**Kick-off: mobile vibro sifter, 750 mm class, one screen**

Small food and pharmaceutical plants need a sifter that they can wheel to the batch. It takes lumps out of powder, or splits a granule into two fractions. We expect to build 120 a year, for the middle of the market: cost matters, but not ahead of cleaning and service life.

**Use**
- One operator pours in from above. The feed rim stands no higher than 1,400 mm.
- The screen carries up to 20 kg of powder at once.
- Both fractions fall at the same time into drums up to 400 mm across and 550 mm high. The plants' dust sleeves fit a 150 mm tube.
- The powder's path must be adjustable, from straight outward to circling. The level stroke at the screen is at least 2 mm at every setting.
- The sieve comes apart for washing and mesh changes by hand, without tools, with at most 150 N on any fastening.

**Machine**
- Frames are 750 mm across, as the class expects.
- Mass is at most 200 kg. It rolls, and brakes on a flat floor without anchors. With the wheels locked, a push of 250 N at 1,050 mm height must not tip it.
- It must not shake the floor.
- Main bearings last 10,000 hours.
- Supply is 415 V three-phase, from a 16 A socket. Controls follow EN 60204-1.
- No hand may reach moving parts of the drive, even with the sieve off for washing.

**Environment**
- Indoors, washed down, outside explosive-dust zones. Product surfaces are food grade, without crevices. Joints between the sieve's sections hold in fine powder, and static is led to earth.

**Making**
We are a general process-equipment maker, with machining, welding, polishing and sheet-metal shops. Outside suppliers offer castings, forgings, mouldings, pressings, springs, heat treatment, drives and electrical gear.

**Design reasoning**

**What the brief fixes**

The heights form a chain. A 550 mm drum with a sleeve over it puts the lower outlet near 650 mm. Two frames, a cover and a feed cone then have to fit below 1,400 mm. The loads are 20 kg of powder, the pull of the rotating weights and a 250 N push. The flow setting needs two weights whose angle to each other can be changed.

**Where the motor goes**

The usual answer is a vibration motor hung under the table. It is simple, but its stator and housing shake too, and each kilogram added to a sprung stack of about 101 kg costs 1% of the stroke. Its cable flexes all day, and its upper weight stays below the table.

I put an ordinary 0.55 kW, 1,400 rpm motor in the base instead, lying on its side, with a 1:1 bevel box whose output points up. A telescopic double joint carries 3.75 N m to a separate weight shaft and follows the table's orbit. The price is a gearbox and a joint. The joint closes by 35 mm and sits 20 mm deep on each shaft, so it comes out through a door in the base.

**Two weights on one shaft**

Each weight is a 20 mm steel sector of 80 kg mm. Add-on plates raise this to 97 or 111. The top weight turns just above the table and is keyed. The bottom one hangs below, tilts the stack, and clamps at any lead from 0 to 60 degrees against a scale. Only the scale ends the lead; the clamp itself would hold past it, so a stop has to be added.

With one plate each and 40 degrees of lead, the two add up to 2 x 97 x cos 20 = 182 kg mm. Over 101 kg that is a radius of 1.8 mm, or a 3.6 mm stroke at the centre of gravity. The tilt takes some off higher up. I estimate 2.8 mm at the cloth, to be measured.

The shaft runs in two sealed 6307 bearings, 119 mm between centres. With two plates, a weight pulls 0.111 kg m x 146.6² = 2.4 kN. At 40 degrees the nearer bearing sees about 3.1 kN with a vibration factor of 1.2, so its life is (33/3.1)³ x 10⁶ / (1,400 x 60) = 14,000 h. The load turns with the shaft, so the outer rings are pressed in and the shaft slides in the inner ones.

**Springs that keep the floor still**

Eight steel springs, 52 mm across in 5.5 mm wire, give 11.6 N/mm each. The stack presses them by 11 mm and bounces at 4.8 Hz. Running at 23.3 Hz is 4.8 times that, so about 1/(4.8² - 1), or 5%, of a vertical force reaches the base. Rubber spigots grip the end coils and tie the stack down.

The stack swings wider as it passes resonance at starting and stopping. A slot over 20 mm would let a hand in, and one of 20 mm at rest would pass that with any swing. The skirt therefore hangs 10 mm clear of the spring ring, which leaves room for a swing of just under 10 mm.

**Table and exciter seat**

The table is 8 mm plate with a 168 mm tube below it. The bearing housing bolts to a seat at the tube's foot. Four 8 mm gussets, 240 mm long, join table, tube and seat, and each stands on the seat. A screwed dome covers the top weight, which would lie open whenever the frames are off.

**Casters outside the base**

Tucked under the base at a radius of 250 mm, with the wheels trailing inward, the casters would let it tip at 173 x 9.81 x 0.142/1.05 = 230 N. At 315 mm the lever is 0.188 m and the push about 300 N. The overhanging spouts and motor take this to an estimated 290 N.

**Two drums side by side**

Spouts on opposite sides would put a drum among the motor, door and clamp handles. I set both at the front, 43 degrees apart. The outlets lie 604 mm from the centre, so the drums' centres are 443 mm apart. At a reach of 500 mm they would be only 366 mm apart, and 400 mm drums would collide. The outlets stand at 649 and 825 mm.

**Screen, frames and floors**

The cloth is bonded over a ring of 30 x 30 x 3 angle. Tensioned to 5 N/mm, it dishes by qR²/4T = 3 mm under 20 kg spread evenly. The window's sill is level with the cloth, so oversize leaves without a step. Fines fall on a cone sloping at 12 degrees, and a baffle turns them into the lower spout.

**Clamping without tools**

Bolts round the flanges would need a spanner. Each joint instead gets a hinged V-ring with one over-centre lever, which closes 3.6 mm past centre. The upper two joints squeeze sponge gaskets by a quarter.

The bottom joint drives everything above it, and sponge alone would let the frame creep. There the frame's rim stands on the table, metal on metal, with the gasket round it. At 2.5 kN in the draw bolt the V gives up to π x 2.5 = 7.9 kN of squeeze before friction. The gasket takes 2.3 kN, and what friction leaves of the rest seats the rim.

**How 120 a year is made**

Press tools wouldn't pay at this volume.
- **Frames, skirt, base shell and spout noses** are laser-cut flat, rolled and TIG-welded, so each keeps one thickness.
- **Cover, feed cone, fines floor, lid and guard** are spun, with 3 mm corners.
- **Clamp halves, flanges and screen ring** are rolled from stock section.
- **Plates and lugs** are laser-cut; the shaft and housing are turned.
- **Spigots** are moulded in rubber.

Metal that touches product is 316, with its welds blended and polished. Other stainless parts are 304. The weights and housing are zinc-plated mild steel, and the shaft is C45.

**Bought parts**

The main ones are the geared motor, double joint, bearings, braked casters, cloth, gaskets, fasteners and a starter with emergency stop. A braid bonds the stack to the base, and antistatic gaskets carry the path on to the screen.

**Order of assembly**

1. Weld the base, then fit casters, motor, starter, joint, spigots and springs.
2. Build the exciter into the welded table, add weights and guard, and lower it onto the springs.
3. Draw the joint up onto the shaft through the door.
4. Stack gasket, lower frame, screen, upper frame, gasket and cover, closing each clamp in turn.
5. Add lid and door. Check direction, current and stroke.

**Check against the brief**

- **Frames:** met, 750 mm.
- **Feed rim:** met, 1,230 mm.
- **Drums and sleeves:** met; 649 mm under the lower outlet, 443 mm between centres, 150 mm tubes.
- **20 kg on the screen:** 3 mm of dish worked out; to be tested.
- **Flow setting:** 0 to 60 degrees of lead; the powder's path is to be tested within that.
- **Stroke of 2 mm:** estimated at 2.1 mm or more up to 60 degrees; that is thin without plates, and to be measured there. Towards 120 the weights partly cancel and would leave 1.3 to 1.8 mm, so the scale ends at 60 degrees. If the powder doesn't circle by then, heavier weights, larger bearings and stronger table welds have to be worked out.
- **Bearing life:** with two plates, about 11,000 h at 60 degrees, where the scale ends; 120 would give under 6,000 h. This stands only if the guessed vibration factor of 1.2 holds; the bearing load is to be checked.
- **Mass:** estimated at 173 kg; to be weighed.
- **Tipping:** about 290 N; to be tested.
- **Floor shake, rolling and braking:** to be tested. The weights pull mostly sideways, and how much of that reaches the base has to be worked out first.
- **Clamp effort:** estimated at 80 to 100 N, and up to 150 N on rough dry flanks; to be tested. Above 150 N the handle must be lengthened. No tools are needed.
- **Guarding:** met at rest. The slot at the skirt is 10 mm, against a limit of 20. The opening round the motor reaches about 22 mm at two corners, but lies over 250 mm from any exposed moving part of the drive, where ISO 13857 asks for 200 at so short a gap. The swing through resonance is to be tested. Below 10 mm, slot and swing together stay within 20 mm and nothing touches. From 10 mm up the skirt would strike the spring ring, which must then be cut back and the slot closed by a flexible sleeve.
- **EN 60204-1:** met on height. With the starter below the skirt, the stop button would be at 430 mm, where 600 is asked for. Its bracket therefore reaches out under the skirt and up, and the starter lies on its side there, with both buttons at 620 mm and its top 23 mm below the clamp ring. The rest of the standard isn't shown, and has to be checked clause by clause before release.
- **Supply:** met, 415 V with a 16 A plug.
- **Washing down:** the starter is IP55. Water protection for the motor and plug, and rust protection for the bare shaft, have yet to be specified.
- **Food-grade surfaces:** the metal is 316. A screwed knob would put a 304 screw under the lid, with crevices at its head and socket, so the knob is welded to a lid without a hole. Cleaning is to be tested.
- **Powder-tightness and earthing:** to be tested. The lid only rests on its rim; if dust escapes there, it needs a gasket and a catch.
- **Cost:** not costed.

Two more weak spots stay open. The table's welds see an estimated stress range of 46 MPa against a limit of 53, which is thin; the range at 60 degrees with two plates has to be worked out before release. The screen is our own flanged type, so users can't fit a standard frame; the buyer has yet to say whether that will do. Nothing stops it going in upside down, which must change.

**Not yet in the model that follows**

- **A stop at 60 degrees, and a screen that fits only one way up:** needed before release.
- **Water protection for the motor and plug, and rust protection for the shaft:** to be specified before release.
- **Lid gasket and catch, and longer clamp handles:** needed only if dust escapes at the lid, or a clamp takes more than 150 N.
- **Flexible sleeve at the skirt:** needed only if the swing measures 10 mm or more. Measuring it holds up release, for safety.
- **Heavier weights, larger bearings and stronger table welds:** needed only if the powder doesn't circle by 60 degrees, or if stroke, bearing load or weld stress fails its check up to there. These checks, and that of the powder's path, hold up release.

design.py (build123d, millimetres) builds the pieces and their assembly, and ends with product, the parts list, where each made piece names the folder of its shop programs. Its other words: bodies: what moves as one, the first standing still; joins: how the copies of a body hold; joints: a tree, each at 0 in the pose drawn; stops: copies that meet at the end of a range; loops: pins that close a linkage; springs: their two ends; cables: drawn only; order: each copy with the way it comes from, and how far; show: about six seconds of the product at work; carries: the load of its use; yearly: how many are made in a year; spec: the ratings, loads, sizes and flows of such a product; tolerances: datums, sizes and fits that matter, by piece. Part 1 of 2:

FILE: design.py
"""Mobile vibro sifter, 750 mm, one screen, with a geared motor in the base."""
from math import acos, atan2, cos, degrees, radians, sin, sqrt, tan

from build123d import *


def polar(r, bearing, z=0):
    """Bearings round the machine run anticlockwise from +x."""
    return Vector(r, 0, z).rotate(Axis.Z, bearing)


def radial(r, bearing, z):
    """A place on a shell, with its z axis pointing outward."""
    return Rot(0, 0, bearing) * Pos(r, 0, z) * Rot(0, 90, 0)


def corners(a, b):
    return [(x * a / 2, y * b / 2) for x in (-1, 1) for y in (-1, 1)]


UP, FLIP = (Align.CENTER, Align.CENTER, Align.MIN), Rot(180, 0, 0)
EDGE = 0.5  # chamfer of turned ends
GAP = 0.1  # fit-up gap of a TIG seam
CLEAR = {5: 5.5, 6: 6.6, 8: 9}  # clearance holes for screws

# Casters
CASTER_H, CASTER_R, CASTER_PLATE_T = 120, 315, 3
WHEEL_R, WHEEL_W, TRAIL = 40, 30, 35
CASTERS = {212: 160, 302: 120, 32: 120, 122: 120}  # bearing: the way its wheel trails
PAD_L, PAD_W, PAD_T, CASTER_BOLTS = 85, 100, 10, corners(60, 80)  # for the 100 x 85 top plate of an EN 12532 caster

# Base
FOOT_R, FOOT_T = 335, 6
TAB_R, TAB_W, TAB_HOLES = 358, 90, [(-346, y) for y in (-28, 28)]  # shields the motor's terminal box from below
BASE_R, BASE_T, BASE_H = 295, 3, 430
FOOT_Z = CASTER_H + PAD_T
BASE_Z = FOOT_Z + FOOT_T
MOTOR_WINDOWS = [(180, 15, 72, 224, 64), (180, 14.5, 89, 135, 5), (180, 9, 30, 100, 10)]
DOOR_AT = 110  # inspection door
DOOR_WINDOW = (DOOR_AT, 27, 185, 390, 25)
DOOR_T, DOOR_HALF, DOOR_LAP = 2, 33, 15
DOOR = (DOOR_AT, DOOR_HALF, DOOR_WINDOW[2] - DOOR_LAP, DOOR_WINDOW[3] + DOOR_LAP, 10)
DOOR_SCREWS = [(DOOR_AT + side * 30, z) for side in (-1, 1) for z in (205, 365)]
NUT_HOLE, NUT_FLATS, NUT_H, NUT_PILOT = 7, 9, 4, 0.7  # DIN 929 M5 weld nuts
VENTS, VENT_D = [(294, 24), (304, 24)], 6
DECK_R, DECK_BORE_R, DECK_T = 336, 210, 8  # spring ring; it ends 10 from the skirt, so that a swing of 10 opens the slot to no more than 20, and no hand passes
DECK_Z = BASE_Z + BASE_H
STARTER_AT, STARTER_Z, STARTER = 15, 620, (80, 90, 160)  # deep, wide, high; it lies on its side, with both buttons at 620 and its top 23 under the clamp ring
STARTER_GLANDS = [(-67, -45, 40), (-67, 45, 40), (-57, 0, 16)]  # supply, motor, earth
BRACKET_W, BRACKET_H, BRACKET_LEG, BRACKET_T, STARTER_HOLES = 220, 220, 95, 3, 180
BRACKET_TOP, BRACKET_FOOT, BRACKET_RIM = 30, 70, 15  # above the starter's middle; height of the long legs, under the skirt; depth of the legs beside it
BRACKET_X = sqrt(BASE_R**2 - (BRACKET_W / 2 - BRACKET_T) ** 2)

# Geared motor: a slim IEC 71 frame on a 1:1 bevel box; it turns the weights anticlockwise, seen from above
MOTOR_Z, MOTOR_R, MOTOR_END, COWL_L, MOTOR_FACE = 280, 65, -392, 55, -177
BOX, BOX_FOOT, BOX_FOOT_T, BOX_BOLTS = 100, 136, 10, corners(70, 118)
TERMINALS = Vector(-297, 0, MOTOR_Z - 84)
STAND_W, STAND_L, STAND_T = 130, 144, 8
STAND_H = MOTOR_Z - BOX / 2 - BASE_Z
STUB_D, STUB_L, KEY_W, KEY_L, KEY_DEPTH = 16, 20, 5, 16, 3  # shaft ends with DIN 6885 keys

# Suspension and table
SPRINGS, SPRING_R = [22.5 + 45 * k for k in range(8)], 255
SPRING_D, SPRING_WIRE, SPRING_COILS, SPRING_L, SPRING_FREE = 52, 5.5, 8, 110, 121
SPIGOT_GRIP = 1  # hard rubber plugs grip the end coils, and tie the stack to the base
SPIGOT_D, SPIGOT_H, SPIGOT_SEAT, SPIGOT_LEAD = SPRING_D - 2 * SPRING_WIRE + SPIGOT_GRIP, 24, 6, 6
SPIGOT_HOLE, SPIGOT_RECESS, SPIGOT_FLOOR, SPIGOT_THREAD = 8.2, 14, 12, 11  # for an ISO 7379 shoulder screw, which can't crush the rubber
SPRING_Z = DECK_Z + DECK_T + SPIGOT_SEAT
TABLE_Z, TABLE_T, TABLE_BORE_R = SPRING_Z + SPRING_L + SPIGOT_SEAT, 8, 78
TUBE_D, TUBE_T, TUBE_H = 168, 4, 70
SEAT_R, SEAT_T, DRAIN_D, DRAINS = 110, 10, 10, [polar(75, a) for a in (90, 270)]
SEAT_Z = TABLE_Z - TUBE_H
GUSSETS, GUSSET_L, GUSSET_FOOT, GUSSET_TOE, GUSSET_T = 4, 240, 20, 12, 8  # each stands on the seat, and is welded all round its foot
GUARD_H, GUARD_HOLES = 64, [polar(126, 90 * k) for k in range(4)]  # a screwed dome covers the top weight and its well
BRAID, EARTH_R, EARTH_AT = polar(235, 90), 312, 5  # earthing points
SPRING_HOLES = [polar(SPRING_R, a) for a in SPRINGS]
TABLE_HOLES, DECK_HOLES = [*SPRING_HOLES, BRAID, *GUARD_HOLES], [*SPRING_HOLES, BRAID, polar(EARTH_R, EARTH_AT)]  # M6

# Skirt
SKIRT_R, SKIRT_T, SKIRT_H, SKIRT_LIP, SKIRT_SEAM = 348, 2, 174, 25, 206

# Exciter, with heights above the seat of the housing
BEARING_BORE, BEARING_D, BEARING_W, BEARING_RACE, BALL_D = 35, 80, 21, 49.6, 13.5  # 6307, sealed and greased for life
HOUSING_D, HOUSING_BORE, HOUSING_LOW, HOUSING_HIGH, COLLAR_D, COLLAR_T = 104, 70, -52, 88, 146, 12
COLLAR_BOLTS = [polar(62.5, 60 * k) for k in range(6)]
CAP_T, CAP_GAP, CAP_BOLTS, CAP_THREAD = 4, 0.2, [polar(46, 90 * k) for k in range(4)], 10
# The load turns with the shaft: the outer rings are pressed to their shoulders (N7), and the shaft floats in the inner ones (g6)
RING_SEAT_D, RING_SEAT_L, JOURNAL_D, END_FLOAT = BEARING_D - 0.02, BEARING_W + CAP_GAP, BEARING_BORE - 0.02, 0.6
BEARINGS = (HOUSING_LOW + CAP_GAP, HOUSING_HIGH - RING_SEAT_L)
WEIGHT_R, WEIGHT_ARC, WEIGHT_W, WEIGHT_T, WEIGHT_BORE, WEIGHT_NECK = 97, 130, 144, 20, 22, 36
WEIGHT_TAIL, WEIGHT_BOLT, WEIGHT_SLIT = 30, 18, 5  # the screw is tightened to 15 N m
WEIGHTS, LEAD = (-84, 100), 40
PLATE_X, PLATE_T, PLATE_BOLTS = 48, 5, [Vector(70, y) for y in (-25, 25)]  # a weight has 80 kg mm; no plate, one or two give a stroke of 2.3, 2.8 or 3.2
LEAD_RANGE, TICK_STEP, TICK_R, TICK_W, TICK_DEPTH = 60, 10, (22, 46), 0.5, 0.3  # read from the door, against the link's set screw
TICKS = range(-LEAD_RANGE // 2, LEAD_RANGE // 2 + 1, TICK_STEP)
WEIGHT_BEARINGS = (TICKS[0] + LEAD, TICKS[0])  # from that set screw; the top weight is keyed, and is the scale's zero
TOP_KEY_W, TOP_KEY_DEPTH, WEIGHT_KEYWAY_R = 6, 3.5, 13.8  # DIN 6885
CLIP_D, CLIP_T, GROOVE_D, GROOVE_W, CLIP_PLAY, SHAFT_TIP = 28, 1.2, 21, 1.3, 0.1, 4  # a DIN 471 circlip beyond each weight
GROOVES = (WEIGHTS[0] - CLIP_PLAY - GROOVE_W, WEIGHTS[1] + WEIGHT_T + CLIP_PLAY)
SHAFT_D, SHAFT_LOW, SHAFT_HIGH = 44, WEIGHTS[0] - SHAFT_TIP - 1 - STUB_L, WEIGHTS[1] + WEIGHT_T + SHAFT_TIP

# Drive link: DIN 808 telescopic double joint, which closes far enough to come off both shafts through the door
LINK_D, YOKE_L, SET_SCREW, KEYWAY_R, FORK_L, LINK_CLOSES = 32, 34, 24, 10.3, 16, 35
LINK_LOW = MOTOR_Z + BOX / 2 + 6 + YOKE_L
LINK_HIGH = SEAT_Z + SHAFT_LOW + STUB_L - YOKE_L
SLIDE_L = LINK_HIGH - LINK_LOW - 2 * FORK_L - LINK_CLOSES

# Frames, screen and cover
SHEET, FRAME_R, FRAME_H, JOINT = 1.5, 375, 168, 7.5  # JOINT: between two flanges, clamped
BORE_R = FRAME_R - SHEET
FLANGE_W, FLANGE_T, FLANGE_EDGE = 20, 3, 1
PROUD = 2  # at the bottom and top joints, shells and cover stand proud of their flanges and centre in the gasket
# The lower frame's rim stands on the table, so that the bottom clamp, which drives the whole stack, pulls metal on metal
JOINTS = [TABLE_Z + TABLE_T + PROUD - JOINT / 2 + k * (FRAME_H - PROUD + JOINT) for k in range(3)]
FRAMES = [JOINTS[0] + JOINT / 2 - PROUD, JOINTS[1] + JOINT / 2]
COVER_Z = JOINTS[2] + JOINT / 2 - PROUD
# Sponge gaskets, squeezed by a quarter at 65 kPa: 2.6 kN on a rim gasket
RIM_GASKET_W, RIM_GASKET_T, RIM_TONGUE_T, SCREEN_GASKET_T = 15, 10, 4.7, 3
GASKET_WRAP, GASKET_BEAD, GASKET_LEAD, GASKET_PILOT = 2, 1.5, 2.5, 10
SCREEN_R, SCREEN_LEG, SCREEN_T, CLOTH_T, CLOTH_HEM = 367, 30, 3, 0.5, 12
SILL = SCREEN_LEG + CLOTH_T - (SCREEN_T + JOINT) / 2  # level with the cloth
SPIN_CORNER, NECK_R = 3, 60
COVER_H, CONE_H, LID_R, LID_LIP, LID_T = 68, 108, 138.5, 10, 2
# Spun pieces: the inside profile, from the face that the tailstock holds
COVER = [(NECK_R, 0), (NECK_R + 10, 0), (BORE_R, COVER_H - 10), (BORE_R, COVER_H)]
CONE = [(NECK_R, 0), (NECK_R + 6, 0), (122, CONE_H), (LID_R - SPIN_CORNER, CONE_H)]
LID = [(0, 0), (LID_R, 0), (LID_R, LID_LIP)]
PAN_TOP_R, PAN_H = 95, 60  # fines floor
PAN = [(0, 0), (PAN_TOP_R, 0), (BORE_R - 0.5, PAN_H)]
GUARD = [(0, 0), (WEIGHT_R + 9, 0), (WEIGHT_R + 15, GUARD_H), (WEIGHT_R + 39, GUARD_H)]
CONE_Z = COVER_Z + COVER_H + 2 * SHEET
LID_Z = CONE_Z + CONE_H
KNOB_FOOT, KNOB_D, KNOB_H, KNOB_ROUND, KNOB_TAPER = 10, 22, 34, 7, (8, 22)
BAFFLE_L, BAFFLE_H = 90, 55

# Spouts: x runs out through the middle of the window, and z = 0 is the sill
SPOUTS = (341, 298)  # bearings of the fines and oversize windows
ROOT_HALF, SPOUT_H, SPOUT_FALL = 29, 85, 4  # an open clamp ring comes off its flanges under the floor
FRAME_WINDOW = (0, ROOT_HALF - 1, SILL, SILL + SPOUT_H - 8, 5)
NOSE, NOSE_R, OUTLET_Z, BEAD_D = Vector(580, -170), 75, -80, 5
ROOT_X = FRAME_R * cos(radians(ROOT_HALF))
SLOPE = Plane((ROOT_X, 0, 0), (1, 0, -tan(radians(SPOUT_FALL))), (tan(radians(SPOUT_FALL)), 0, 1))

# Clamp rings: the ends meet on +x and the hinge lies on -x; the half on -y carries the lever
CLAMPS = (45, 26, 26)  # bearings of the ends
V_LEG, V_T = 20, 3  # the V is rolled from stock angle
V_GAP, V_ARC = 0.5, 178  # leaves 20 of take-up between the ends
V_R = FRAME_R + FLANGE_W + JOINT / 2 + FLANGE_T - 2 * FLANGE_EDGE + (FLANGE_EDGE + V_T) * sqrt(2)  # flanks on the flanges
# Hinge, and over-centre latch
EAR_T, TONGUE_T, HINGE_EAR_Z, LATCH_EAR_Z = 4, 10, 5.5, 8
HINGE_R, HINGE_PIN, PIVOT_R, PIVOT_PIN, PIN_PLAY = 424, 8, 416, 5, 0.25
HINGE_SHOULDER, HINGE_THREAD = 20, 11  # ISO 7379 shoulder screw
TAIL_H, HINGE_TAIL, PIVOT_TAIL = 8, 19, 14  # low ribs, so many degrees long, lead the lugs' pull into the V
LATCH_AT, CATCH_R, CATCH_AT, CATCH_MOUTH = -6, 418, 13, 75
BARREL_D, BARREL_L, BARREL_EDGE, BARREL_FLATS, FLAT_L = 16, 42, 0.8, 12, 16
BOLT_D, BOLT_L, BOLT_TAIL = 8, 170, 18
LEVER_T, LEVER_L, LEVER_BACK, LEVER_WEB, LEVER_TILT = 2.5, 80, 20, 14, 14
HANDLE_D, HANDLE_L, HANDLE_LAP, HANDLE_EDGE = 12, 220, 50, 1.5  # stands 25 to 60 off the ring
LEVER_OPEN = 148  # the hooked bolt meets the lever's back
LEVER_W = 2 * (LATCH_EAR_Z + EAR_T + 0.3)
LEVER_PIN = Vector(414, -30)
LEVER = Pos(LEVER_PIN) * Rot(0, 0, -90 - LEVER_TILT)
CATCH = Vector(CATCH_R, 0).rotate(Axis.Z, CATCH_AT)
RINGS = [Pos(Z=z) * Rot(0, 0, a) * FLIP for a, z in zip(CLAMPS, JOINTS)]  # the handles point to the rear
LATCHES = [at * Rot(0, 0, LATCH_AT) for at in RINGS]
WEIGHT_SCREW = Pos(-WEIGHT_BOLT, -WEIGHT_NECK / 2, WEIGHT_T / 2) * Rot(90, 0, 0)


def ring(outer, inner, height):
    with BuildPart() as part:
        with BuildSketch():
            Circle(outer)
            Circle(inner, mode=Mode.SUBTRACT)
        extrude(amount=height)
    return part.part


def sector(outer, inner, bearing, half, low, high, corner):
    """A piece of a cylinder's wall, with radial edges and round corners."""
    with BuildPart() as part:
        with BuildSketch(Plane.XZ.rotated((0, 0, bearing - half))):
            with Locations((inner, low)):
                Rectangle(outer - inner, high - low, align=Align.MIN)
        revolve(axis=Axis.Z, revolution_arc=2 * half)
        fillet(part.edges().filter_by(GeomType.LINE).filter_by(Plane.XY), corner)
    return part.part


def mandrel(profile):
    return FilletPolyline(*profile, radius=SPIN_CORNER)


def spun(profile, t=SHEET):
    with BuildPart() as part:
        with BuildSketch(Plane.XZ):
            with BuildLine():
                mandrel(profile)
                offset(amount=t, side=Side.RIGHT, kind=Kind.INTERSECTION)
            make_face()
        revolve(axis=Axis.Z)
    return part.part


# ---- Base
def make_foot_plate():
    with BuildPart() as part:
        with BuildSketch():
            Circle(FOOT_R)
            RectangleRounded(TAB_R, TAB_W, 6, align=(Align.MAX, Align.CENTER))
            with Locations(TAB_HOLES):
                Circle(CLEAR[8] / 2, mode=Mode.SUBTRACT)
            Circle(10, mode=Mode.SUBTRACT)  # drain
        extrude(amount=FOOT_T)
    return part.part


def make_caster_pad():
    with BuildPart() as part:
        with BuildSketch():
            RectangleRounded(PAD_L, PAD_W, 6)
            with Locations(CASTER_BOLTS):
                Circle(8 / 2, mode=Mode.SUBTRACT)
        extrude(amount=PAD_T)
    return part.part


def make_base_shell():
    with BuildPart() as part:
        add(ring(BASE_R, BASE_R - BASE_T, BASE_H))
        for window in (*MOTOR_WINDOWS, DOOR_WINDOW):
            add(sector(BASE_R + 2, BASE_R - 5, *window), mode=Mode.SUBTRACT)
        for holes, d in ((DOOR_SCREWS, NUT_HOLE), (VENTS, VENT_D)):
            with Locations(*[radial(BASE_R, *hole) for hole in holes]):
                Hole(d / 2, 2 * BASE_T)
    return part.part


def make_door():
    with BuildPart() as part:
        add(sector(BASE_R + DOOR_T, BASE_R, *DOOR))
        with Locations(*[radial(BASE_R + DOOR_T, *hole) for hole in DOOR_SCREWS]):
            Hole(CLEAR[6] / 2, 2 * DOOR_T)
    return part.part


def make_spring_ring():
    with BuildPart() as part:
        add(ring(DECK_R, DECK_BORE_R, DECK_T))
        with Locations(DECK_HOLES):
            Hole(6 / 2)
    return part.part


def channel(width, height, length, t):
    """A bent U that stands on its legs and runs along y."""
    with BuildPart() as part:
        with BuildSketch(Plane.XZ) as section:
            Rectangle(width, height, align=UP[1:])
            fillet(section.vertices().group_by(Axis.Y)[-1], 2.5 * t)
            with Locations((0, -t)):
                RectangleRounded(width - 2 * t, 2 * height, 1.5 * t, mode=Mode.SUBTRACT)
        extrude(amount=length / 2, both=True)
    return part.part


def make_motor_stand():
    with BuildPart() as part:
        add(channel(STAND_W, STAND_H, STAND_L, STAND_T))
        with Locations(BOX_BOLTS):
            Hole(8 / 2)
    return part.part


def make_starter_bracket():
    """Its legs reach the base under the skirt, and are cut back beside it; x is up."""
    with BuildPart() as part:
        add(Pos(X=BRACKET_TOP - BRACKET_H / 2) * Rot(0, 0, 90) * channel(BRACKET_W, BRACKET_LEG, BRACKET_H, BRACKET_T))
        with Locations((BRACKET_TOP - BRACKET_H + BRACKET_FOOT, 0, 0)):
            Box(BRACKET_H, 2 * BRACKET_W, BRACKET_LEG - BRACKET_RIM, align=(Align.MIN, Align.CENTER, Align.MIN), mode=Mode.SUBTRACT)
        with GridLocations(0, STARTER_HOLES, 1, 2):
            Hole(NUT_HOLE / 2)
    return part.part


# ---- Suspension and table
def make_spigot():
    with BuildPart() as part:
        Cylinder(SPRING_D / 2, SPIGOT_SEAT, align=UP)
        Cylinder(SPIGOT_D / 2, SPIGOT_H, align=UP)
        chamfer(part.edges().sort_by(Axis.Z)[-1], SPIGOT_LEAD / 2, SPIGOT_LEAD, reference=part.faces().sort_by(Axis.Z)[-1])
        with Locations((0, 0, SPIGOT_H)):
            CounterBoreHole(SPIGOT_HOLE / 2, SPIGOT_RECESS / 2, SPIGOT_H - SPIGOT_FLOOR)
    return part.part


def make_spring():
    return ring(SPRING_D / 2, SPRING_D / 2 - SPRING_WIRE, SPRING_L)


def make_table():
    with BuildPart() as part:
        add(ring(FRAME_R, TABLE_BORE_R, TABLE_T))
        with Locations(TABLE_HOLES):
            Hole(6 / 2)
    return part.part


def make_table_tube():
    return ring(TUBE_D / 2, TUBE_D / 2 - TUBE_T, TUBE_H)


def make_housing_seat():
    with BuildPart() as part:
        add(ring(SEAT_R, HOUSING_D / 2 + 0.3, SEAT_T))
        with Locations(COLLAR_BOLTS):
            Hole(8 / 2)
        with Locations(DRAINS):
            Hole(DRAIN_D / 2)
    return part.part


def make_weight_guard():
    with BuildPart() as part:
        add(spun(GUARD))
        with Locations(GUARD_HOLES):
            Hole(CLEAR[6] / 2)
    return part.part


def make_gusset():
    with BuildPart() as part:
        with BuildSketch():  # the clipped corner clears the tube's weld
            Polygon((8, 0), (GUSSET_L, 0), (GUSSET_L, GUSSET_TOE), (GUSSET_FOOT, TUBE_H), (0, TUBE_H), (0, 8), align=None)
        extrude(amount=GUSSET_T)
    return part.part


def make_skirt():
    """A band whose ends turn outward in a standing seam."""
    with BuildPart() as part:
        with BuildSketch() as plan:
            Circle(SKIRT_R)
            Rectangle(SKIRT_R + SKIRT_LIP, 2 * SKIRT_T + GAP, align=(Align.MIN, Align.CENTER))
            Circle(SKIRT_R - SKIRT_T, mode=Mode.SUBTRACT)
            Rectangle(2 * SKIRT_R, GAP, align=(Align.MIN, Align.CENTER), mode=Mode.SUBTRACT)
            fillet(plan.vertices().sort_by_distance((SKIRT_R + SKIRT_T, 0))[:2], SKIRT_T)
            fillet(plan.vertices().sort_by_distance((SKIRT_R - SKIRT_T, 0))[:2], 2 * SKIRT_T)
        extrude(amount=SKIRT_H)
    return part.part


# ---- Exciter
def make_housing():
    with BuildPart() as part:
        with Locations((0, 0, HOUSING_LOW)):
            Cylinder(HOUSING_D / 2, HOUSING_HIGH - HOUSING_LOW, align=UP)
        Cylinder(COLLAR_D / 2, COLLAR_T, align=UP)
        Hole(HOUSING_BORE / 2)
        with Locations(COLLAR_BOLTS):
            Hole(CLEAR[8] / 2)
        with Locations(Pos(Z=HOUSING_HIGH), Pos(Z=HOUSING_LOW) * FLIP):
            CounterSinkHole(RING_SEAT_D / 2, RING_SEAT_D / 2 + EDGE, RING_SEAT_L, 90)
            with Locations(CAP_BOLTS):
                Hole(5 / 2, CAP_THREAD)
                Hole(4.2 / 2, CAP_THREAD + 3)
    return part.part


def make_bearing_cap():
    """Covers the outer ring only."""
    with BuildPart() as part:
        add(ring(HOUSING_D / 2, HOUSING_BORE / 2, CAP_T))
        with Locations(CAP_BOLTS):
            Hole(CLEAR[5] / 2)
    return part.part


def shaft_steps():
    """Diameter, start and end of each step, from the bottom."""
    levels = (SHAFT_LOW, WEIGHTS[0] - SHAFT_TIP, WEIGHTS[0] + WEIGHT_T, BEARINGS[0] + BEARING_W, BEARINGS[1] - END_FLOAT, WEIGHTS[1], SHAFT_HIGH)
    seat = WEIGHT_BORE - 0.03
    return list(zip((STUB_D - 0.02, seat, JOURNAL_D, SHAFT_D, JOURNAL_D, seat), levels, levels[1:]))

KEY = radial(STUB_D / 2 - KEY_DEPTH, 0, SHAFT_LOW + STUB_L / 2)
TOP_KEY = radial(WEIGHT_BORE / 2 - TOP_KEY_DEPTH, WEIGHT_BEARINGS[1], WEIGHTS[1] + WEIGHT_T / 2)


def make_weight_shaft():
    with BuildPart() as part:
        with BuildSketch(Plane.XZ) as section:
            for d, low, high in shaft_steps():
                with Locations((0, low)):
                    Rectangle(d / 2, high - low, align=Align.MIN)
            outer = [level.sort_by(Axis.X)[-1] for level in section.vertices().group_by(Axis.Y)]
            chamfer(outer, EDGE)
            with Locations([(GROOVE_D / 2, z) for z in GROOVES]):
                Rectangle(1, GROOVE_W, align=Align.MIN, mode=Mode.SUBTRACT)
        revolve(axis=Axis.Z)
        for place, width in ((KEY, KEY_W), (TOP_KEY, TOP_KEY_W)):
            add(place * make_key(width), mode=Mode.SUBTRACT)
    return part.part


def weight_outline():
    with BuildSketch() as plan:
        with BuildLine():
            rim = CenterArc((0, 0), WEIGHT_R, -WEIGHT_ARC / 2, WEIGHT_ARC)
            Polyline(rim @ 1, (0, 0), rim @ 0)
        make_face()
        Rectangle(3 * WEIGHT_R, WEIGHT_W, mode=Mode.INTERSECT)  # flats for the vise
        Rectangle(2 * WEIGHT_TAIL, WEIGHT_NECK)
        fillet(plan.vertices().filter_by(lambda v: abs(v.Y) > 1), 4)
    return plan.sketch

def make_weight():
    """A sector whose slit hub is drawn shut on the shaft."""
    with BuildPart() as part:
        extrude(weight_outline(), WEIGHT_T)
        Hole(WEIGHT_BORE / 2)
        Box(WEIGHT_R, WEIGHT_SLIT, WEIGHT_T, align=(Align.MAX, Align.CENTER, Align.MIN), mode=Mode.SUBTRACT)
        Box(WEIGHT_KEYWAY_R, TOP_KEY_W, WEIGHT_T, align=(Align.MIN, Align.CENTER, Align.MIN), mode=Mode.SUBTRACT)
        with Locations(WEIGHT_SCREW):
            CounterBoreHole(8 / 2, CLEAR[8] / 2, WEIGHT_NECK / 2)
        with Locations(PLATE_BOLTS):
            Hole(8 / 2)
        with PolarLocations(TICK_R[0], len(TICKS), TICKS[0], LEAD_RANGE, endpoint=True):
            Box(TICK_R[1] - TICK_R[0], TICK_W, TICK_DEPTH, align=(Align.MIN, Align.CENTER, Align.MIN), mode=Mode.SUBTRACT)
    return part.part


def make_weight_plate():
    with BuildPart() as part:
        with BuildSketch() as plan:
            add(weight_outline())
            split(bisect_by=Plane.YZ.offset(PLATE_X))
            fillet(plan.vertices().group_by(Axis.X)[0], 4)
            with Locations(PLATE_BOLTS):
                Circle(CLEAR[8] / 2, mode=Mode.SUBTRACT)
        extrude(amount=PLATE_T)
    return part.part


# ---- Frames, screen and cover
def make_frame_shell():
    with BuildPart() as part:
        add(ring(FRAME_R, BORE_R, FRAME_H))
        add(sector(FRAME_R + 2, BORE_R - 2, *FRAME_WINDOW), mode=Mode.SUBTRACT)
    return part.part


def make_flange():
    with BuildPart() as part:
        with BuildSketch(Plane.XZ), Locations((FRAME_R, 0)):
            RectangleRounded(FLANGE_W, FLANGE_T, FLANGE_EDGE, align=Align.MIN)
        revolve(axis=Axis.Z)
    return part.part


def make_rim_gasket():
    """A T on its side: the tongue lies between the two rims, flush with the bore."""
    with BuildPart() as part:
        with BuildSketch(Plane.XZ), Locations((FRAME_R, 0)):
            Rectangle(RIM_GASKET_W, RIM_GASKET_T, align=(Align.MIN, Align.CENTER))
            Rectangle(SHEET, RIM_TONGUE_T, align=(Align.MAX, Align.CENTER))
        revolve(axis=Axis.Z)
    return part.part


def make_table_gasket():
    """A plain band round the table's edge and the frame's rim."""
    return ring(FRAME_R + RIM_GASKET_W, FRAME_R, RIM_GASKET_T)


def make_screen_gasket():
    """A U on the ring's flange. Its pilot enters the lower frame; its collar covers the hem, and seals in the upper frame level with the cloth."""
    edge, face, top = SCREEN_R - SCREEN_T + SCREEN_LEG, SCREEN_T / 2 + SCREEN_GASKET_T, JOINT / 2 + SILL
    bead, waist, pilot = BORE_R + GASKET_BEAD, BORE_R - GASKET_BEAD, BORE_R - 0.5
    with BuildPart() as part:
        with BuildSketch(Plane.XZ):
            Polygon((SCREEN_R, -GASKET_PILOT), (pilot - GASKET_LEAD, -GASKET_PILOT), (pilot, GASKET_LEAD - GASKET_PILOT), (pilot, -face),
                    (edge + GASKET_WRAP, -face), (edge + GASKET_WRAP, face), (waist, face), (waist, top - 3 * GASKET_LEAD),
                    (bead, top - 2 * GASKET_LEAD), (bead, top - GASKET_LEAD), (bead - GASKET_LEAD, top), (SCREEN_R, top), align=None)
            Rectangle(2 * edge, SCREEN_T, mode=Mode.SUBTRACT)
            with Locations((SCREEN_R, top)):
                Rectangle(CLOTH_T, CLOTH_T + CLOTH_HEM, align=(Align.MIN, Align.MAX), mode=Mode.SUBTRACT)
        revolve(axis=Axis.Z)
    return part.part


def make_screen_ring():
    with BuildPart() as part:
        add(ring(SCREEN_R - SCREEN_T + SCREEN_LEG, SCREEN_R - SCREEN_T, SCREEN_T))
        add(ring(SCREEN_R, SCREEN_R - SCREEN_T, SCREEN_LEG))
    return part.part


def make_cloth():
    """Stretched to 5 N/mm and bonded round the ring; 200 N of powder dishes it by 3."""
    with BuildPart() as part:
        Cylinder(SCREEN_R + CLOTH_T, CLOTH_T, align=UP)
        add(Pos(Z=-CLOTH_HEM) * ring(SCREEN_R + CLOTH_T, SCREEN_R, CLOTH_HEM))
    return part.part


def make_fines_floor():
    return spun(PAN)


def make_baffle():
    rise = BAFFLE_L * PAN_H / (PAN[-1][0] - PAN_TOP_R)
    with BuildPart() as part:
        with BuildSketch() as side:
            Polygon((0, 0), (0, BAFFLE_H), (-BAFFLE_L, BAFFLE_H), (-BAFFLE_L, rise), align=None)
            fillet(side.vertices().sort_by_distance((-BAFFLE_L, BAFFLE_H))[0], 20)
        extrude(amount=SHEET)
    return part.part


def make_cover():
    return spun(COVER)


def make_feed_cone():
    return spun(CONE)


def make_lid():
    return spun(LID, LID_T)


def make_knob():
    with BuildPart() as part:
        with BuildSketch(Plane.XZ) as section:
            Polygon((0, 0), (KNOB_FOOT / 2, 0), (KNOB_FOOT / 2, KNOB_TAPER[0]), (KNOB_D / 2, KNOB_TAPER[1]), (KNOB_D / 2, KNOB_H), (0, KNOB_H), align=None)
            fillet(section.vertices().group_by(Axis.X)[-1], KNOB_ROUND)
        revolve(axis=Axis.Z)
    return part.part


# ---- Spouts
def tangent(point, centre, r, side):
    """Where a line from the point touches a circle."""
    way = point - centre
    return centre + way.normalized().rotate(Axis.Z, side * degrees(acos(r / way.length))) * r


def wall_line(side):
    """The inner face of a spout's side, from the frame to the nose, and its outward normal."""
    root = polar(FRAME_R + GAP, side * ROOT_HALF)
    end = tangent(root, NOSE, NOSE_R - SHEET, -side)
    return root, end, (end - NOSE).normalized()


def fall(point):
    """The height of the spout's floor."""
    return (ROOT_X - point.X) * tan(radians(SPOUT_FALL))


def spout_side(side):
    root, end, _ = wall_line(side)
    length = (end - root).length - GAP
    with BuildPart() as part:
        with BuildSketch():
            Polygon((0, fall(root) + GAP), (length, fall(end) + GAP), (length, fall(end) + SPOUT_H - GAP), (0, fall(root) + SPOUT_H - GAP), align=None)
        extrude(amount=-side * SHEET)
    return part.part


def make_short_side():
    return spout_side(-1)


def make_long_side():
    return spout_side(1)


def spout_plate(roof):
    """The roof covers the nose; the floor ends on the rim of the outlet."""
    (a, ta, na), (b, tb, nb) = wall_line(-1), wall_line(1)
    lap, way = SHEET * roof, (na + nb).normalized()
    crown = NOSE + way * (NOSE_R if roof else SHEET - NOSE_R)
    flat = lambda *points: [((p.X - ROOT_X) / SLOPE.x_dir.X, p.Y) for p in points]
    with BuildPart() as part:
        with BuildSketch():
            with BuildLine():
                for root, end, normal in ((a, ta, na), (b, tb, nb)):
                    Polyline(flat(root, root + normal * SHEET, end + normal * SHEET, *([] if roof else [end])))
                ThreePointArc(flat(a, polar(FRAME_R + GAP, 0), b))
                ThreePointArc(flat(ta + na * lap, crown, tb + nb * lap))
            make_face()
        extrude(amount=SHEET if roof else -SHEET)
    return part.part


def make_spout_roof():
    return spout_plate(True)


def make_spout_floor():
    return spout_plate(False)


def make_spout_nose():
    """One tube is nose and outlet: its back is cut down to the floor."""
    slope = Plane(Pos(-NOSE) * SLOPE.location)
    (_, _, na), (_, _, nb) = wall_line(-1), wall_line(1)
    with BuildPart() as back:
        with BuildSketch(Plane.XY.offset(OUTLET_Z)):
            Polygon((0, 0), nb * 200, (-200, 200), (-200, -200), na * 200, align=None)
        extrude(amount=300)
        split(bisect_by=slope.offset(-SHEET - GAP), keep=Keep.TOP)
    with BuildPart() as part:
        add(Pos(Z=OUTLET_Z) * ring(NOSE_R, NOSE_R - SHEET, 300))
        split(bisect_by=Plane(Pos(Z=SPOUT_H - GAP) * slope.location), keep=Keep.BOTTOM)
        add(back.part, mode=Mode.SUBTRACT)
    return part.part


def make_outlet_bead():
    with BuildPart() as part:
        Torus(NOSE_R + BEAD_D / 2, BEAD_D / 2)
    return part.part


# ---- Clamp rings
def make_clamp_half():
    with BuildPart() as part:
        with BuildSketch(Plane.XZ.rotated((0, 0, V_GAP))), Locations(Location((V_R, 0), 135)):
            Polygon((0, 0), (V_LEG, 0), (V_LEG, V_T), (V_T, V_T), (V_T, V_LEG), (0, V_LEG), align=None)
        revolve(axis=Axis.Z, revolution_arc=V_ARC)
    return part.part


def lug(reach, pin, end_r, z, foot, t, tail=None):
    """An eye at that reach, whose foot lies on the V at height z between two bearings; its tail runs on to a third."""
    eye, toe, (a, b) = Vector(reach, 0), Vector(4, 0), [polar(V_R - z, bearing) for bearing in foot]
    with BuildPart() as part:
        with BuildSketch():
            with BuildLine():
                end = ThreePointArc(tangent(a + toe, eye, end_r, 1), eye + (end_r, 0), tangent(b + toe, eye, end_r, -1))
                Polyline(a, a + toe, end @ 0)
                Polyline(b, b + toe, end @ 1)
                RadiusArc(b, a, V_R - z)
            make_face()
            if tail:
                with BuildLine(mode=Mode.PRIVATE):
                    spine = CenterArc((0, 0), V_R - z + TAIL_H / 2, sum(foot) / 2, tail - sum(foot) / 2)
                SlotArc(spine, TAIL_H)
            with Locations(eye):
                Circle((pin + PIN_PLAY) / 2, mode=Mode.SUBTRACT)
        extrude(amount=t / 2, both=True)
    return part.part


def make_hinge_ear():
    return lug(HINGE_R, HINGE_PIN, 12, HINGE_EAR_Z, (0.7, 4), EAR_T, HINGE_TAIL)


def make_hinge_tongue():
    return lug(HINGE_R, HINGE_PIN, 12, 0, (-4, -0.7), TONGUE_T, -HINGE_TAIL)


def make_pivot_ear():
    return lug(PIVOT_R, PIVOT_PIN, 8, LATCH_EAR_Z, (-5, -0.7), EAR_T, -PIVOT_TAIL)


def make_catch():
    """A hook that opens away from the lever, so that the slack bolt lifts out."""
    with BuildPart() as part:
        add(lug(CATCH_R, BARREL_D, 14, LATCH_EAR_Z, (-4, 4), EAR_T))
        with Locations(Location((CATCH_R, 0), CATCH_MOUTH)):
            Box(40, BARREL_D + PIN_PLAY, EAR_T, align=(Align.MIN, Align.CENTER, Align.CENTER), mode=Mode.SUBTRACT)
        fillet(part.edges().filter_by(Axis.Z).sort_by(Axis.X)[-1], 2)
    return part.part


def lever_cheek():
    """Drawn round the barrel. When shut, its lower edge lies on the flank of the V."""
    pivot = (LEVER.inverse() * Pos(PIVOT_R, 0)).position
    depth = LEVER_PIN.dot(polar(1, -LEVER_TILT)) - V_R + LEVER_W / 2
    top = LEVER_BACK - 3 * LEVER_T
    with BuildSketch() as cheek:
        Polygon(pivot + (-9, 6), pivot + (-9, -10), (LEVER_WEB, -depth), (LEVER_L, -depth), (LEVER_L, LEVER_BACK), (LEVER_WEB, LEVER_BACK), (LEVER_WEB, top), (-4, top), align=None)
        fillet(cheek.vertices().group_by(Axis.X)[0] + cheek.vertices().sort_by_distance((LEVER_L, -depth))[:1], 6)
        fillet(cheek.vertices().sort_by_distance((LEVER_WEB, top))[0], 1)
        Circle((BARREL_D + PIN_PLAY) / 2, mode=Mode.SUBTRACT)
        with Locations(pivot):
            Circle((PIVOT_PIN + PIN_PLAY) / 2, mode=Mode.SUBTRACT)
    return cheek.sketch


def make_lever():
    with BuildPart() as part:
        extrude(lever_cheek(), LEVER_W, both=True)
        add(Plane((0, LEVER_BACK - 40, 0), (0, 0, 1), (0, 1, 0)) * channel(LEVER_W + 2 * LEVER_T, 40, 3 * LEVER_L, LEVER_T), mode=Mode.INTERSECT)
    return part.part


def make_handle():
    with BuildPart() as part:
        Cylinder(HANDLE_D / 2, HANDLE_L, align=UP)
        chamfer(part.edges().filter_by(GeomType.CIRCLE), HANDLE_EDGE)
    return part.part


def make_barrel():
    """The nuts seat on its flats."""
    with BuildPart() as part:
        Cylinder(BARREL_D / 2, BARREL_L)
        chamfer(part.edges().filter_by(GeomType.CIRCLE), BARREL_EDGE)
        with PolarLocations(BARREL_FLATS / 2, 2):
            Box(BARREL_D, BARREL_D, FLAT_L, align=(Align.MIN, Align.CENTER, Align.CENTER), mode=Mode.SUBTRACT)
        with Locations(Rot(0, 90, 0)):
            Hole(CLEAR[BOLT_D] / 2)
    return part.part


# ---- Bought parts
def screw(d, length, head_d, head_h, key, hexagon=False):
    with BuildPart() as part:
        with BuildSketch():
            RegularPolygon(key / 2, 6, major_radius=False) if hexagon else Circle(head_d / 2)
        extrude(amount=head_h)
        if not hexagon:
            fillet(part.edges().sort_by(Axis.Z)[-1], 0.8 * head_h if head_h < 0.6 * d else 0.1 * d)
            with BuildSketch(Plane.XY.offset(head_h)):
                RegularPolygon(key / 2, 6, major_radius=False)
            extrude(amount=-head_h / 2, mode=Mode.SUBTRACT)
        with Locations((0, 0, -length)):
            Cylinder(d / 2, length, align=UP)
    return part.part


def shoulder_screw(shoulder, thread):
    with BuildPart() as part:
        add(screw(6, shoulder + thread, 13, 5.5, 4))
        add(rod(8, shoulder))
    return part.part


def nut(d, flats, height):
    with BuildPart() as part:
        with BuildSketch():
            RegularPolygon(flats / 2, 6, major_radius=False)
            Circle(d / 2, mode=Mode.SUBTRACT)
        extrude(amount=height)
    return part.part


def make_weld_nut():
    with BuildPart() as part:
        add(nut(5, NUT_FLATS, NUT_H))
        add(Pos(Z=-NUT_PILOT) * ring(NUT_HOLE / 2 - 0.05, 5 / 2, NUT_PILOT))
    return part.part


def lock_nut(d, flats, thread, height):
    with BuildPart() as part:
        add(nut(d, flats, thread))
        add(ring(0.45 * flats, d / 2, height))
    return part.part


def rod(d, length):
    return Cylinder(d / 2, length, align=(Align.CENTER, Align.CENTER, Align.MAX))


def rivet(d, grip):
    with BuildPart() as part:
        with BuildSketch(Plane.XZ):
            with BuildLine():
                Polyline((0.875 * d, 0), (d / 2, 0), (d / 2, -grip), (0.875 * d, -grip))
                TangentArc((0, 0.6 * d), (0.875 * d, 0), tangent=(1, 0))
                TangentArc((0, -grip - 0.6 * d), (0.875 * d, -grip), tangent=(1, 0))
                Line((0, 0.6 * d), (0, -grip - 0.6 * d))
            make_face()
        revolve(axis=Axis.Z)
    return part.part


def make_key(width):
    with BuildPart() as part:
        with BuildSketch():
            SlotOverall(KEY_L, width)
        extrude(amount=width)
    return part.part


def ball_track(play):
    return Pos(Z=BEARING_W / 2) * Torus((BEARING_D + BEARING_BORE) / 4, BALL_D / 2 + play)


def make_outer_ring():
    """With balls, cage and seals."""
    return ring(BEARING_D / 2, BEARING_RACE / 2 + 0.05, BEARING_W) + ball_track(0)


def make_inner_ring():
    return ring(BEARING_RACE / 2, BEARING_BORE / 2, BEARING_W) - ball_track(0.02)


def make_circlip():
    with BuildPart() as part:
        add(ring(CLIP_D / 2, GROOVE_D / 2, CLIP_T))
        Box(CLIP_D, 2, CLIP_T, align=(Align.MAX, Align.CENTER, Align.MIN), mode=Mode.SUBTRACT)
    return part.part


def make_caster_plate():
    """The plate and the kingpin; z = 0 is the floor."""
    with BuildPart() as part:
        with BuildSketch(Plane.XY.offset(CASTER_H)):
            RectangleRounded(PAD_L, PAD_W, 8)
            with Locations(CASTER_BOLTS):
                Circle(CLEAR[8] / 2, mode=Mode.SUBTRACT)
        extrude(amount=-CASTER_PLATE_T)
        with Locations((0, 0, CASTER_H - 12)):
            Cylinder(28, 10, align=UP)
            Cylinder(6, 22)
        with Locations((0, 0, CASTER_H - 23)):
            Cylinder(12, 3, align=UP)
    return part.part


def make_caster_fork():
    crown = CASTER_H - 12.1
    with BuildPart() as part:
        with BuildSketch(Plane.XZ):
            Polygon((-22, crown), (-22, crown - 16), (TRAIL - 10, WHEEL_R - 9), (TRAIL + 10, WHEEL_R - 9), (TRAIL + 14, crown - 16), (26, crown - 10), (20, crown), align=None)
        extrude(amount=WHEEL_W / 2 + 4, both=True)
        with Locations((0, 0, crown - 7.8)):
            Box(200, WHEEL_W + 1, 200, align=(Align.CENTER, Align.CENTER, Align.MAX), mode=Mode.SUBTRACT)
            Cylinder(28, 7.8, align=UP)
            Hole(6.05)
        with Locations((TRAIL, 0, WHEEL_R)):
            Cylinder(5, WHEEL_W + 14, rotation=(90, 0, 0))
        with Locations((TRAIL + 30, 0, crown - 17)):  # brake pedal
            Box(60, WHEEL_W + 4, 3)
    return part.part


def make_caster_wheel():
    with BuildPart() as part:
        Cylinder(WHEEL_R, WHEEL_W)
        fillet(part.edges().filter_by(GeomType.CIRCLE), 6)
        for z in (-WHEEL_W / 2, WHEEL_W / 2 - 5):
            add(Pos(Z=z) * ring(WHEEL_R - 10, 12, 5), mode=Mode.SUBTRACT)
        Hole(5.05)
    return part.part


def make_geared_motor():
    """The output axis is z, and the motor's axis lies on z = 0."""
    with BuildPart() as part:
        with BuildSketch(Plane.YZ.offset(MOTOR_END)):
            Circle(MOTOR_R)
        extrude(amount=COWL_L)
        fillet(part.edges().sort_by(Axis.X)[0], 24)
        with BuildSketch(Plane.YZ.offset(MOTOR_END)), GridLocations(0, 10, 1, 5):  # fan grille
            SlotOverall(56, 5)
        extrude(amount=2, mode=Mode.SUBTRACT)
        with BuildSketch(Plane.YZ.offset(MOTOR_END + COWL_L)):
            Circle(MOTOR_R - 12)
            with PolarLocations(MOTOR_R - 8, 28):
                Rectangle(13, 3)
        extrude(amount=MOTOR_FACE - MOTOR_END - COWL_L)
        for r, start, length in ((MOTOR_R, MOTOR_FACE, 22), (40, MOTOR_FACE, -MOTOR_FACE)):
            with BuildSketch(Plane.YZ.offset(start)):
                Circle(r)
            extrude(amount=length)
        with BuildSketch(Plane.YZ.offset(TERMINALS.X)), Locations((0, TERMINALS.Z - MOTOR_Z)):
            RectangleRounded(76, 44, 10)
            Rectangle(50, 36, align=UP[1:])
        extrude(amount=38, both=True)
        with Locations(TERMINALS + (-20, 8, -MOTOR_Z)):  # cable gland, and a blind plug opposite
            Cylinder(10, 100, rotation=(90, 0, 0))
        Box(BOX, BOX, BOX)
        with BuildSketch(Plane.XY.offset(-BOX / 2)):
            Rectangle(BOX, BOX_FOOT)
            with Locations(BOX_BOLTS):
                Circle(CLEAR[8] / 2, mode=Mode.SUBTRACT)
        extrude(amount=BOX_FOOT_T)
        with Locations((0, 0, BOX / 2)):
            Cylinder(28, 10)
        with Locations((0, 0, BOX / 2 + 5)):
            Hole(STUB_D / 2 + 0.03, BOX / 2 + 5)
    return part.part


def make_output_shaft():
    top = LINK_LOW - YOKE_L + STUB_L - MOTOR_Z
    with BuildPart() as part:
        Cylinder(STUB_D / 2 - 0.01, top, align=UP)
        add(Pos(Z=top - STUB_L - SHAFT_LOW) * KEY * make_key(KEY_W))
    return part.part


def fork(length):
    """Part of a universal joint: its ears take pins along x, and its shank runs down."""
    with BuildPart() as part:
        with BuildSketch(Plane.YZ):
            Circle(7)
            Rectangle(14, 14, align=(Align.CENTER, Align.MAX))
            Circle(4.03, mode=Mode.SUBTRACT)
        extrude(amount=14, both=True)
        Box(16.1, LINK_D, 50, mode=Mode.SUBTRACT)
        with Locations((0, 0, -length)):
            Cylinder(LINK_D / 2, length - 12, align=UP)
    return part.part


def make_link_yoke():
    with BuildPart() as part:
        add(fork(YOKE_L))
        with BuildSketch(Plane.XY.offset(-YOKE_L)):
            Circle(STUB_D / 2)
            Rectangle(KEYWAY_R, KEY_W, align=(Align.MIN, Align.CENTER))
        extrude(amount=STUB_L, mode=Mode.SUBTRACT)
        with Locations(radial(LINK_D / 2, 0, -SET_SCREW)):
            Hole(5 / 2, LINK_D / 2)
    return part.part

def make_link_cross():
    with BuildPart() as part:
        Box(16, 16, 10)
        for turn in ((0, 90, 0), (90, 0, 0)):
            Cylinder(4, 28, rotation=turn)
    return part.part


def make_link_sleeve():
    with BuildPart() as part:
        add(fork(FORK_L + SLIDE_L))
        with BuildSketch(Plane.XY.offset(-FORK_L)):
            RegularPolygon(10.05, 6)
        extrude(amount=-SLIDE_L, mode=Mode.SUBTRACT)
    return part.part


def make_link_stub():
    with BuildPart() as part:
        add(fork(FORK_L))
        with BuildSketch(Plane.XY.offset(-FORK_L)):
            RegularPolygon(10, 6)
        extrude(amount=-SLIDE_L)
    return part.part

def make_starter():
    """Its back lies on z = 0, with x up."""
    deep, wide, high = STARTER
    with BuildPart() as part:
        Box(wide, high, deep, align=UP)
        fillet(part.edges().filter_by(lambda e: e.center().Z > 1), 6)
        Box(30, STARTER_HOLES + 16, 3, align=UP)
        with GridLocations(0, STARTER_HOLES, 1, 2):
            Hole(CLEAR[5] / 2)
        with Locations((0, 0, deep)), GridLocations(0, 60, 1, 2):  # start button, and stem of the stop
            Cylinder(12, 16)
        with Locations((0, 30, deep + 8)):  # mushroom head
            Cylinder(20, 12, align=UP)
        fillet(part.edges().sort_by(Axis.Z)[-1], 8)
        with Locations(STARTER_GLANDS[:2]):
            Cylinder(10, 25, rotation=(0, 90, 0), align=UP)
        with Locations(STARTER_GLANDS[2]):
            Cylinder(6, 15, rotation=(0, 90, 0), align=UP)
    return part.part


def make_earth_lug():
    with BuildPart() as part:
        add(ring(6, 3.2, 1))
        with Locations((12, 0, 0)):
            Box(14, 5, 1, align=UP)
        with Locations((14, 0, 2.5)):
            Cylinder(2.4, 10, rotation=(0, 90, 0))
    return part.part


def make_plug():
    with BuildPart() as part:
        with BuildSketch():
            Polygon((0, 0), (0, 10), (25, 14), (35, 28), (85, 28), (85, 24.6), (122, 24.6), (122, 21.5), (85, 21.5), (85, 0), align=None)
        revolve(axis=Axis.X)
        with BuildSketch(Plane.YZ.offset(85)), PolarLocations(26.5 / 2, 4):
            Circle(2.5)
        extrude(amount=36)
    return part.part


STARTER_PLACE = radial(BRACKET_X + BRACKET_LEG, STARTER_AT, STARTER_Z) * Rot(0, 0, 180)
EARTHS = [Pos(BRAID + (0, 0, DECK_Z + DECK_T)), Pos(BRAID + (0, 0, TABLE_Z)) * FLIP, Pos(polar(EARTH_R, EARTH_AT, DECK_Z)) * Rot(0, 0, EARTH_AT + 90) * FLIP]
PLUG_AT = Vector(90, 430, 28)

if __name__ == "__main__":
    turned = lambda bearing, z=0: Pos(Z=z) * Rot(0, 0, bearing)
    casters = [Rot(0, 0, a) * Pos(CASTER_R, 0) for a in CASTERS]
    forks = [Pos(polar(CASTER_R, a)) * Rot(0, 0, way) for a, way in CASTERS.items()]
    wheels = [at * Pos(TRAIL, 0, WHEEL_R) * Rot(90, 0, 0) for at in forks]
    spigots = [Pos(polar(SPRING_R, a, DECK_Z + DECK_T)) for a in SPRINGS] + [Pos(polar(SPRING_R, a, TABLE_Z)) * FLIP for a in SPRINGS]
    seat = Pos(Z=SEAT_Z)
    caps = [seat * Pos(Z=HOUSING_LOW) * FLIP, seat * Pos(Z=HOUSING_HIGH)]
    weights = [turned(a, SEAT_Z + z) for a, z in zip(WEIGHT_BEARINGS, WEIGHTS)]
    plates = [weights[0] * FLIP, weights[1] * Pos(Z=WEIGHT_T)]
    yokes = [Pos(Z=LINK_LOW), Pos(Z=LINK_HIGH) * FLIP]
    frames = [turned(a, z) for a, z in zip(SPOUTS, FRAMES)]
    spouts = [at * Pos(Z=SILL) for at in frames]
    side = {k: Plane(wall_line(k)[0], wall_line(k)[1] - wall_line(k)[0], -k * wall_line(k)[2]).location for k in (-1, 1)}
    hinges = [at * Rot(0, 0, 180) for at in RINGS]
    pins = [at * FLIP * Pos(HINGE_R, 0, HINGE_EAR_Z + EAR_T) for at in hinges]
    pair = lambda z: [Pos(Z=z + EAR_T / 2), Pos(Z=-z - EAR_T / 2)]
    pull = CATCH - LEVER_PIN
    bolts = [at * Pos(LEVER_PIN) * Rot(0, 0, degrees(atan2(pull.Y, pull.X))) for at in LATCHES]
    barrels = [at * Pos(x, 0) for at in bolts for x in (0, pull.length)]
    PIVOT_GRIP = LEVER_W / 2 + LEVER_T - LATCH_EAR_Z

    pad, caster_plate, caster_fork, wheel = make_caster_pad(), make_caster_plate(), make_caster_fork(), make_caster_wheel()
    spigot, spring, gusset, cap, weight = make_spigot(), make_spring(), make_gusset(), make_bearing_cap(), make_weight()
    shell, flange, weight_plate, circlip = make_frame_shell(), make_flange(), make_weight_plate(), make_circlip()
    floor, roof, short_side, long_side, nose, bead = make_spout_floor(), make_spout_roof(), make_short_side(), make_long_side(), make_spout_nose(), make_outlet_bead()
    half, hinge_ear, tongue, pivot_ear, catch = make_clamp_half(), make_hinge_ear(), make_hinge_tongue(), make_pivot_ear(), make_catch()
    lever, handle, barrel, yoke, cross = make_lever(), make_handle(), make_barrel(), make_link_yoke(), make_link_cross()
    m8x12, m8x20, m5x12, m5x10, m6x10 = screw(8, 12, 0, 5.3, 13, True), screw(8, 20, 13, 8, 6), screw(5, 12, 8.5, 5, 4), screw(5, 10, 9.5, 2.75, 3), screw(6, 10, 0, 4, 10, True)
    m8x35, plate_bolt, m8_nut, m6_nut, weld_nut = screw(8, 35, 13, 8, 6), screw(8, 20, 0, 5.3, 13, True), lock_nut(8, 13, 6.8, 9.2), lock_nut(6, 10, 5.2, 7), make_weld_nut()
    spigot_screw, hinge_screw = shoulder_screw(SPIGOT_FLOOR, SPIGOT_THREAD), shoulder_screw(HINGE_SHOULDER, HINGE_THREAD)

    assembly = Compound(children=[
        Pos(Z=FOOT_Z) * make_foot_plate(),  # Foot plate-1
        Pos(Z=BASE_Z) * make_base_shell(),  # Base shell-1
        Pos(Z=DECK_Z) * make_spring_ring(),  # Spring ring-1
        Pos(Z=BASE_Z) * make_motor_stand(),  # Motor stand-1
        STARTER_PLACE * Pos(Z=-BRACKET_LEG) * make_starter_bracket(),  # Starter bracket-1
        *[radial(BASE_R - BASE_T, a, BASE_Z + z) * FLIP * weld_nut for a, z in DOOR_SCREWS],  # Weld nut
        *[STARTER_PLACE * Pos(0, k * STARTER_HOLES / 2, -BRACKET_T) * FLIP * weld_nut for k in (-1, 1)],  # Weld nut
        *[at * Pos(Z=CASTER_H) * pad for at in casters],  # Caster pad
        *[at * caster_plate for at in casters],  # Caster plate
        *[at * caster_fork for at in forks],  # Caster fork
        *[at * wheel for at in wheels],  # Caster wheel
        *[at * Pos(x, y, CASTER_H - CASTER_PLATE_T) * FLIP * m8x12 for at in casters for x, y in CASTER_BOLTS],  # Caster bolt with thread lock
        Pos(Z=BASE_Z) * make_door(),  # Door-1
        *[radial(BASE_R + DOOR_T, a, BASE_Z + z) * m5x10 for a, z in DOOR_SCREWS],  # Panel screw with nylon patch
        STARTER_PLACE * make_starter(),  # Starter-1
        *[STARTER_PLACE * Pos(0, k * STARTER_HOLES / 2, 3) * m5x10 for k in (-1, 1)],  # Panel screw with nylon patch
        Pos(PLUG_AT) * Rot(0, 0, 180) * make_plug(),  # Plug-1
        Pos(Z=MOTOR_Z) * make_geared_motor(),  # Geared motor-1
        Pos(Z=MOTOR_Z) * make_output_shaft(),  # Output shaft-1
        *[Pos(x, y, BASE_Z + STAND_H + BOX_FOOT_T) * m8x20 for x, y in BOX_BOLTS],  # Motor screw with thread lock
        *[at * yoke for at in yokes],  # Link yoke
        *[at * cross for at in yokes],  # Link cross
        turned(90, LINK_LOW) * FLIP * make_link_stub(),  # Link stub-1
        turned(90, LINK_HIGH) * make_link_sleeve(),  # Link sleeve-1
        *[at * radial(STUB_D / 2 - KEY_DEPTH + KEY_W + 6, 0, -SET_SCREW) * rod(5, 6) for at in yokes],  # Set screw with thread lock
        *[at * spigot for at in spigots],  # Spigot
        *[at * Pos(Z=SPIGOT_FLOOR) * spigot_screw for at in spigots],  # Spigot screw
        *[Pos(polar(SPRING_R, a, SPRING_Z)) * spring for a in SPRINGS],  # Spring
        *[at * make_earth_lug() for at in EARTHS],  # Earth lug
        *[at * Pos(Z=1) * ring(5.5, 3.2, 1) for at in EARTHS],  # Earth lock washer
        *[at * Pos(Z=2) * m6x10 for at in EARTHS],  # Earth screw
        Pos(Z=TABLE_Z) * make_table(),  # Table-1
        seat * make_table_tube(),  # Table tube-1
        Pos(Z=SEAT_Z - SEAT_T) * make_housing_seat(),  # Housing seat-1
        *[Pos(Z=TABLE_Z) * at * Pos(Y=-GUSSET_T / 2) * Rot(-90, 0, 0) * gusset for at in PolarLocations(TUBE_D / 2, GUSSETS, 45).local_locations],  # Gusset
        turned(SKIRT_SEAM, TABLE_Z - SKIRT_H) * make_skirt(),  # Skirt-1
        seat * make_housing(),  # Housing-1
        *[seat * Pos(at + (0, 0, COLLAR_T)) * m8x20 for at in COLLAR_BOLTS],  # Housing screw with thread lock
        *[at * cap for at in caps],  # Bearing cap
        *[at * Pos(hole + (0, 0, CAP_T)) * m5x12 for at in caps for hole in CAP_BOLTS],  # Cap screw with thread lock
        *[seat * Pos(Z=z) * make_outer_ring() for z in BEARINGS],  # Bearing outer ring
        *[seat * Pos(Z=z) * make_inner_ring() for z in BEARINGS],  # Bearing inner ring
        seat * make_weight_shaft(),  # Weight shaft-1
        seat * KEY * make_key(KEY_W),  # Key-1
        seat * TOP_KEY * make_key(TOP_KEY_W),  # Weight key-1
        *[at * weight for at in weights],  # Weight
        *[at * WEIGHT_SCREW * m8x35 for at in weights],  # Weight screw with nylon patch
        *[at * weight_plate for at in plates],  # Weight plate
        *[at * Pos(hole + (0, 0, PLATE_T)) * plate_bolt for at in plates for hole in PLATE_BOLTS],  # Plate bolt with nylon patch
        *[seat * Pos(Z=z + (GROOVE_W - CLIP_T) / 2) * circlip for z in GROOVES],  # Circlip
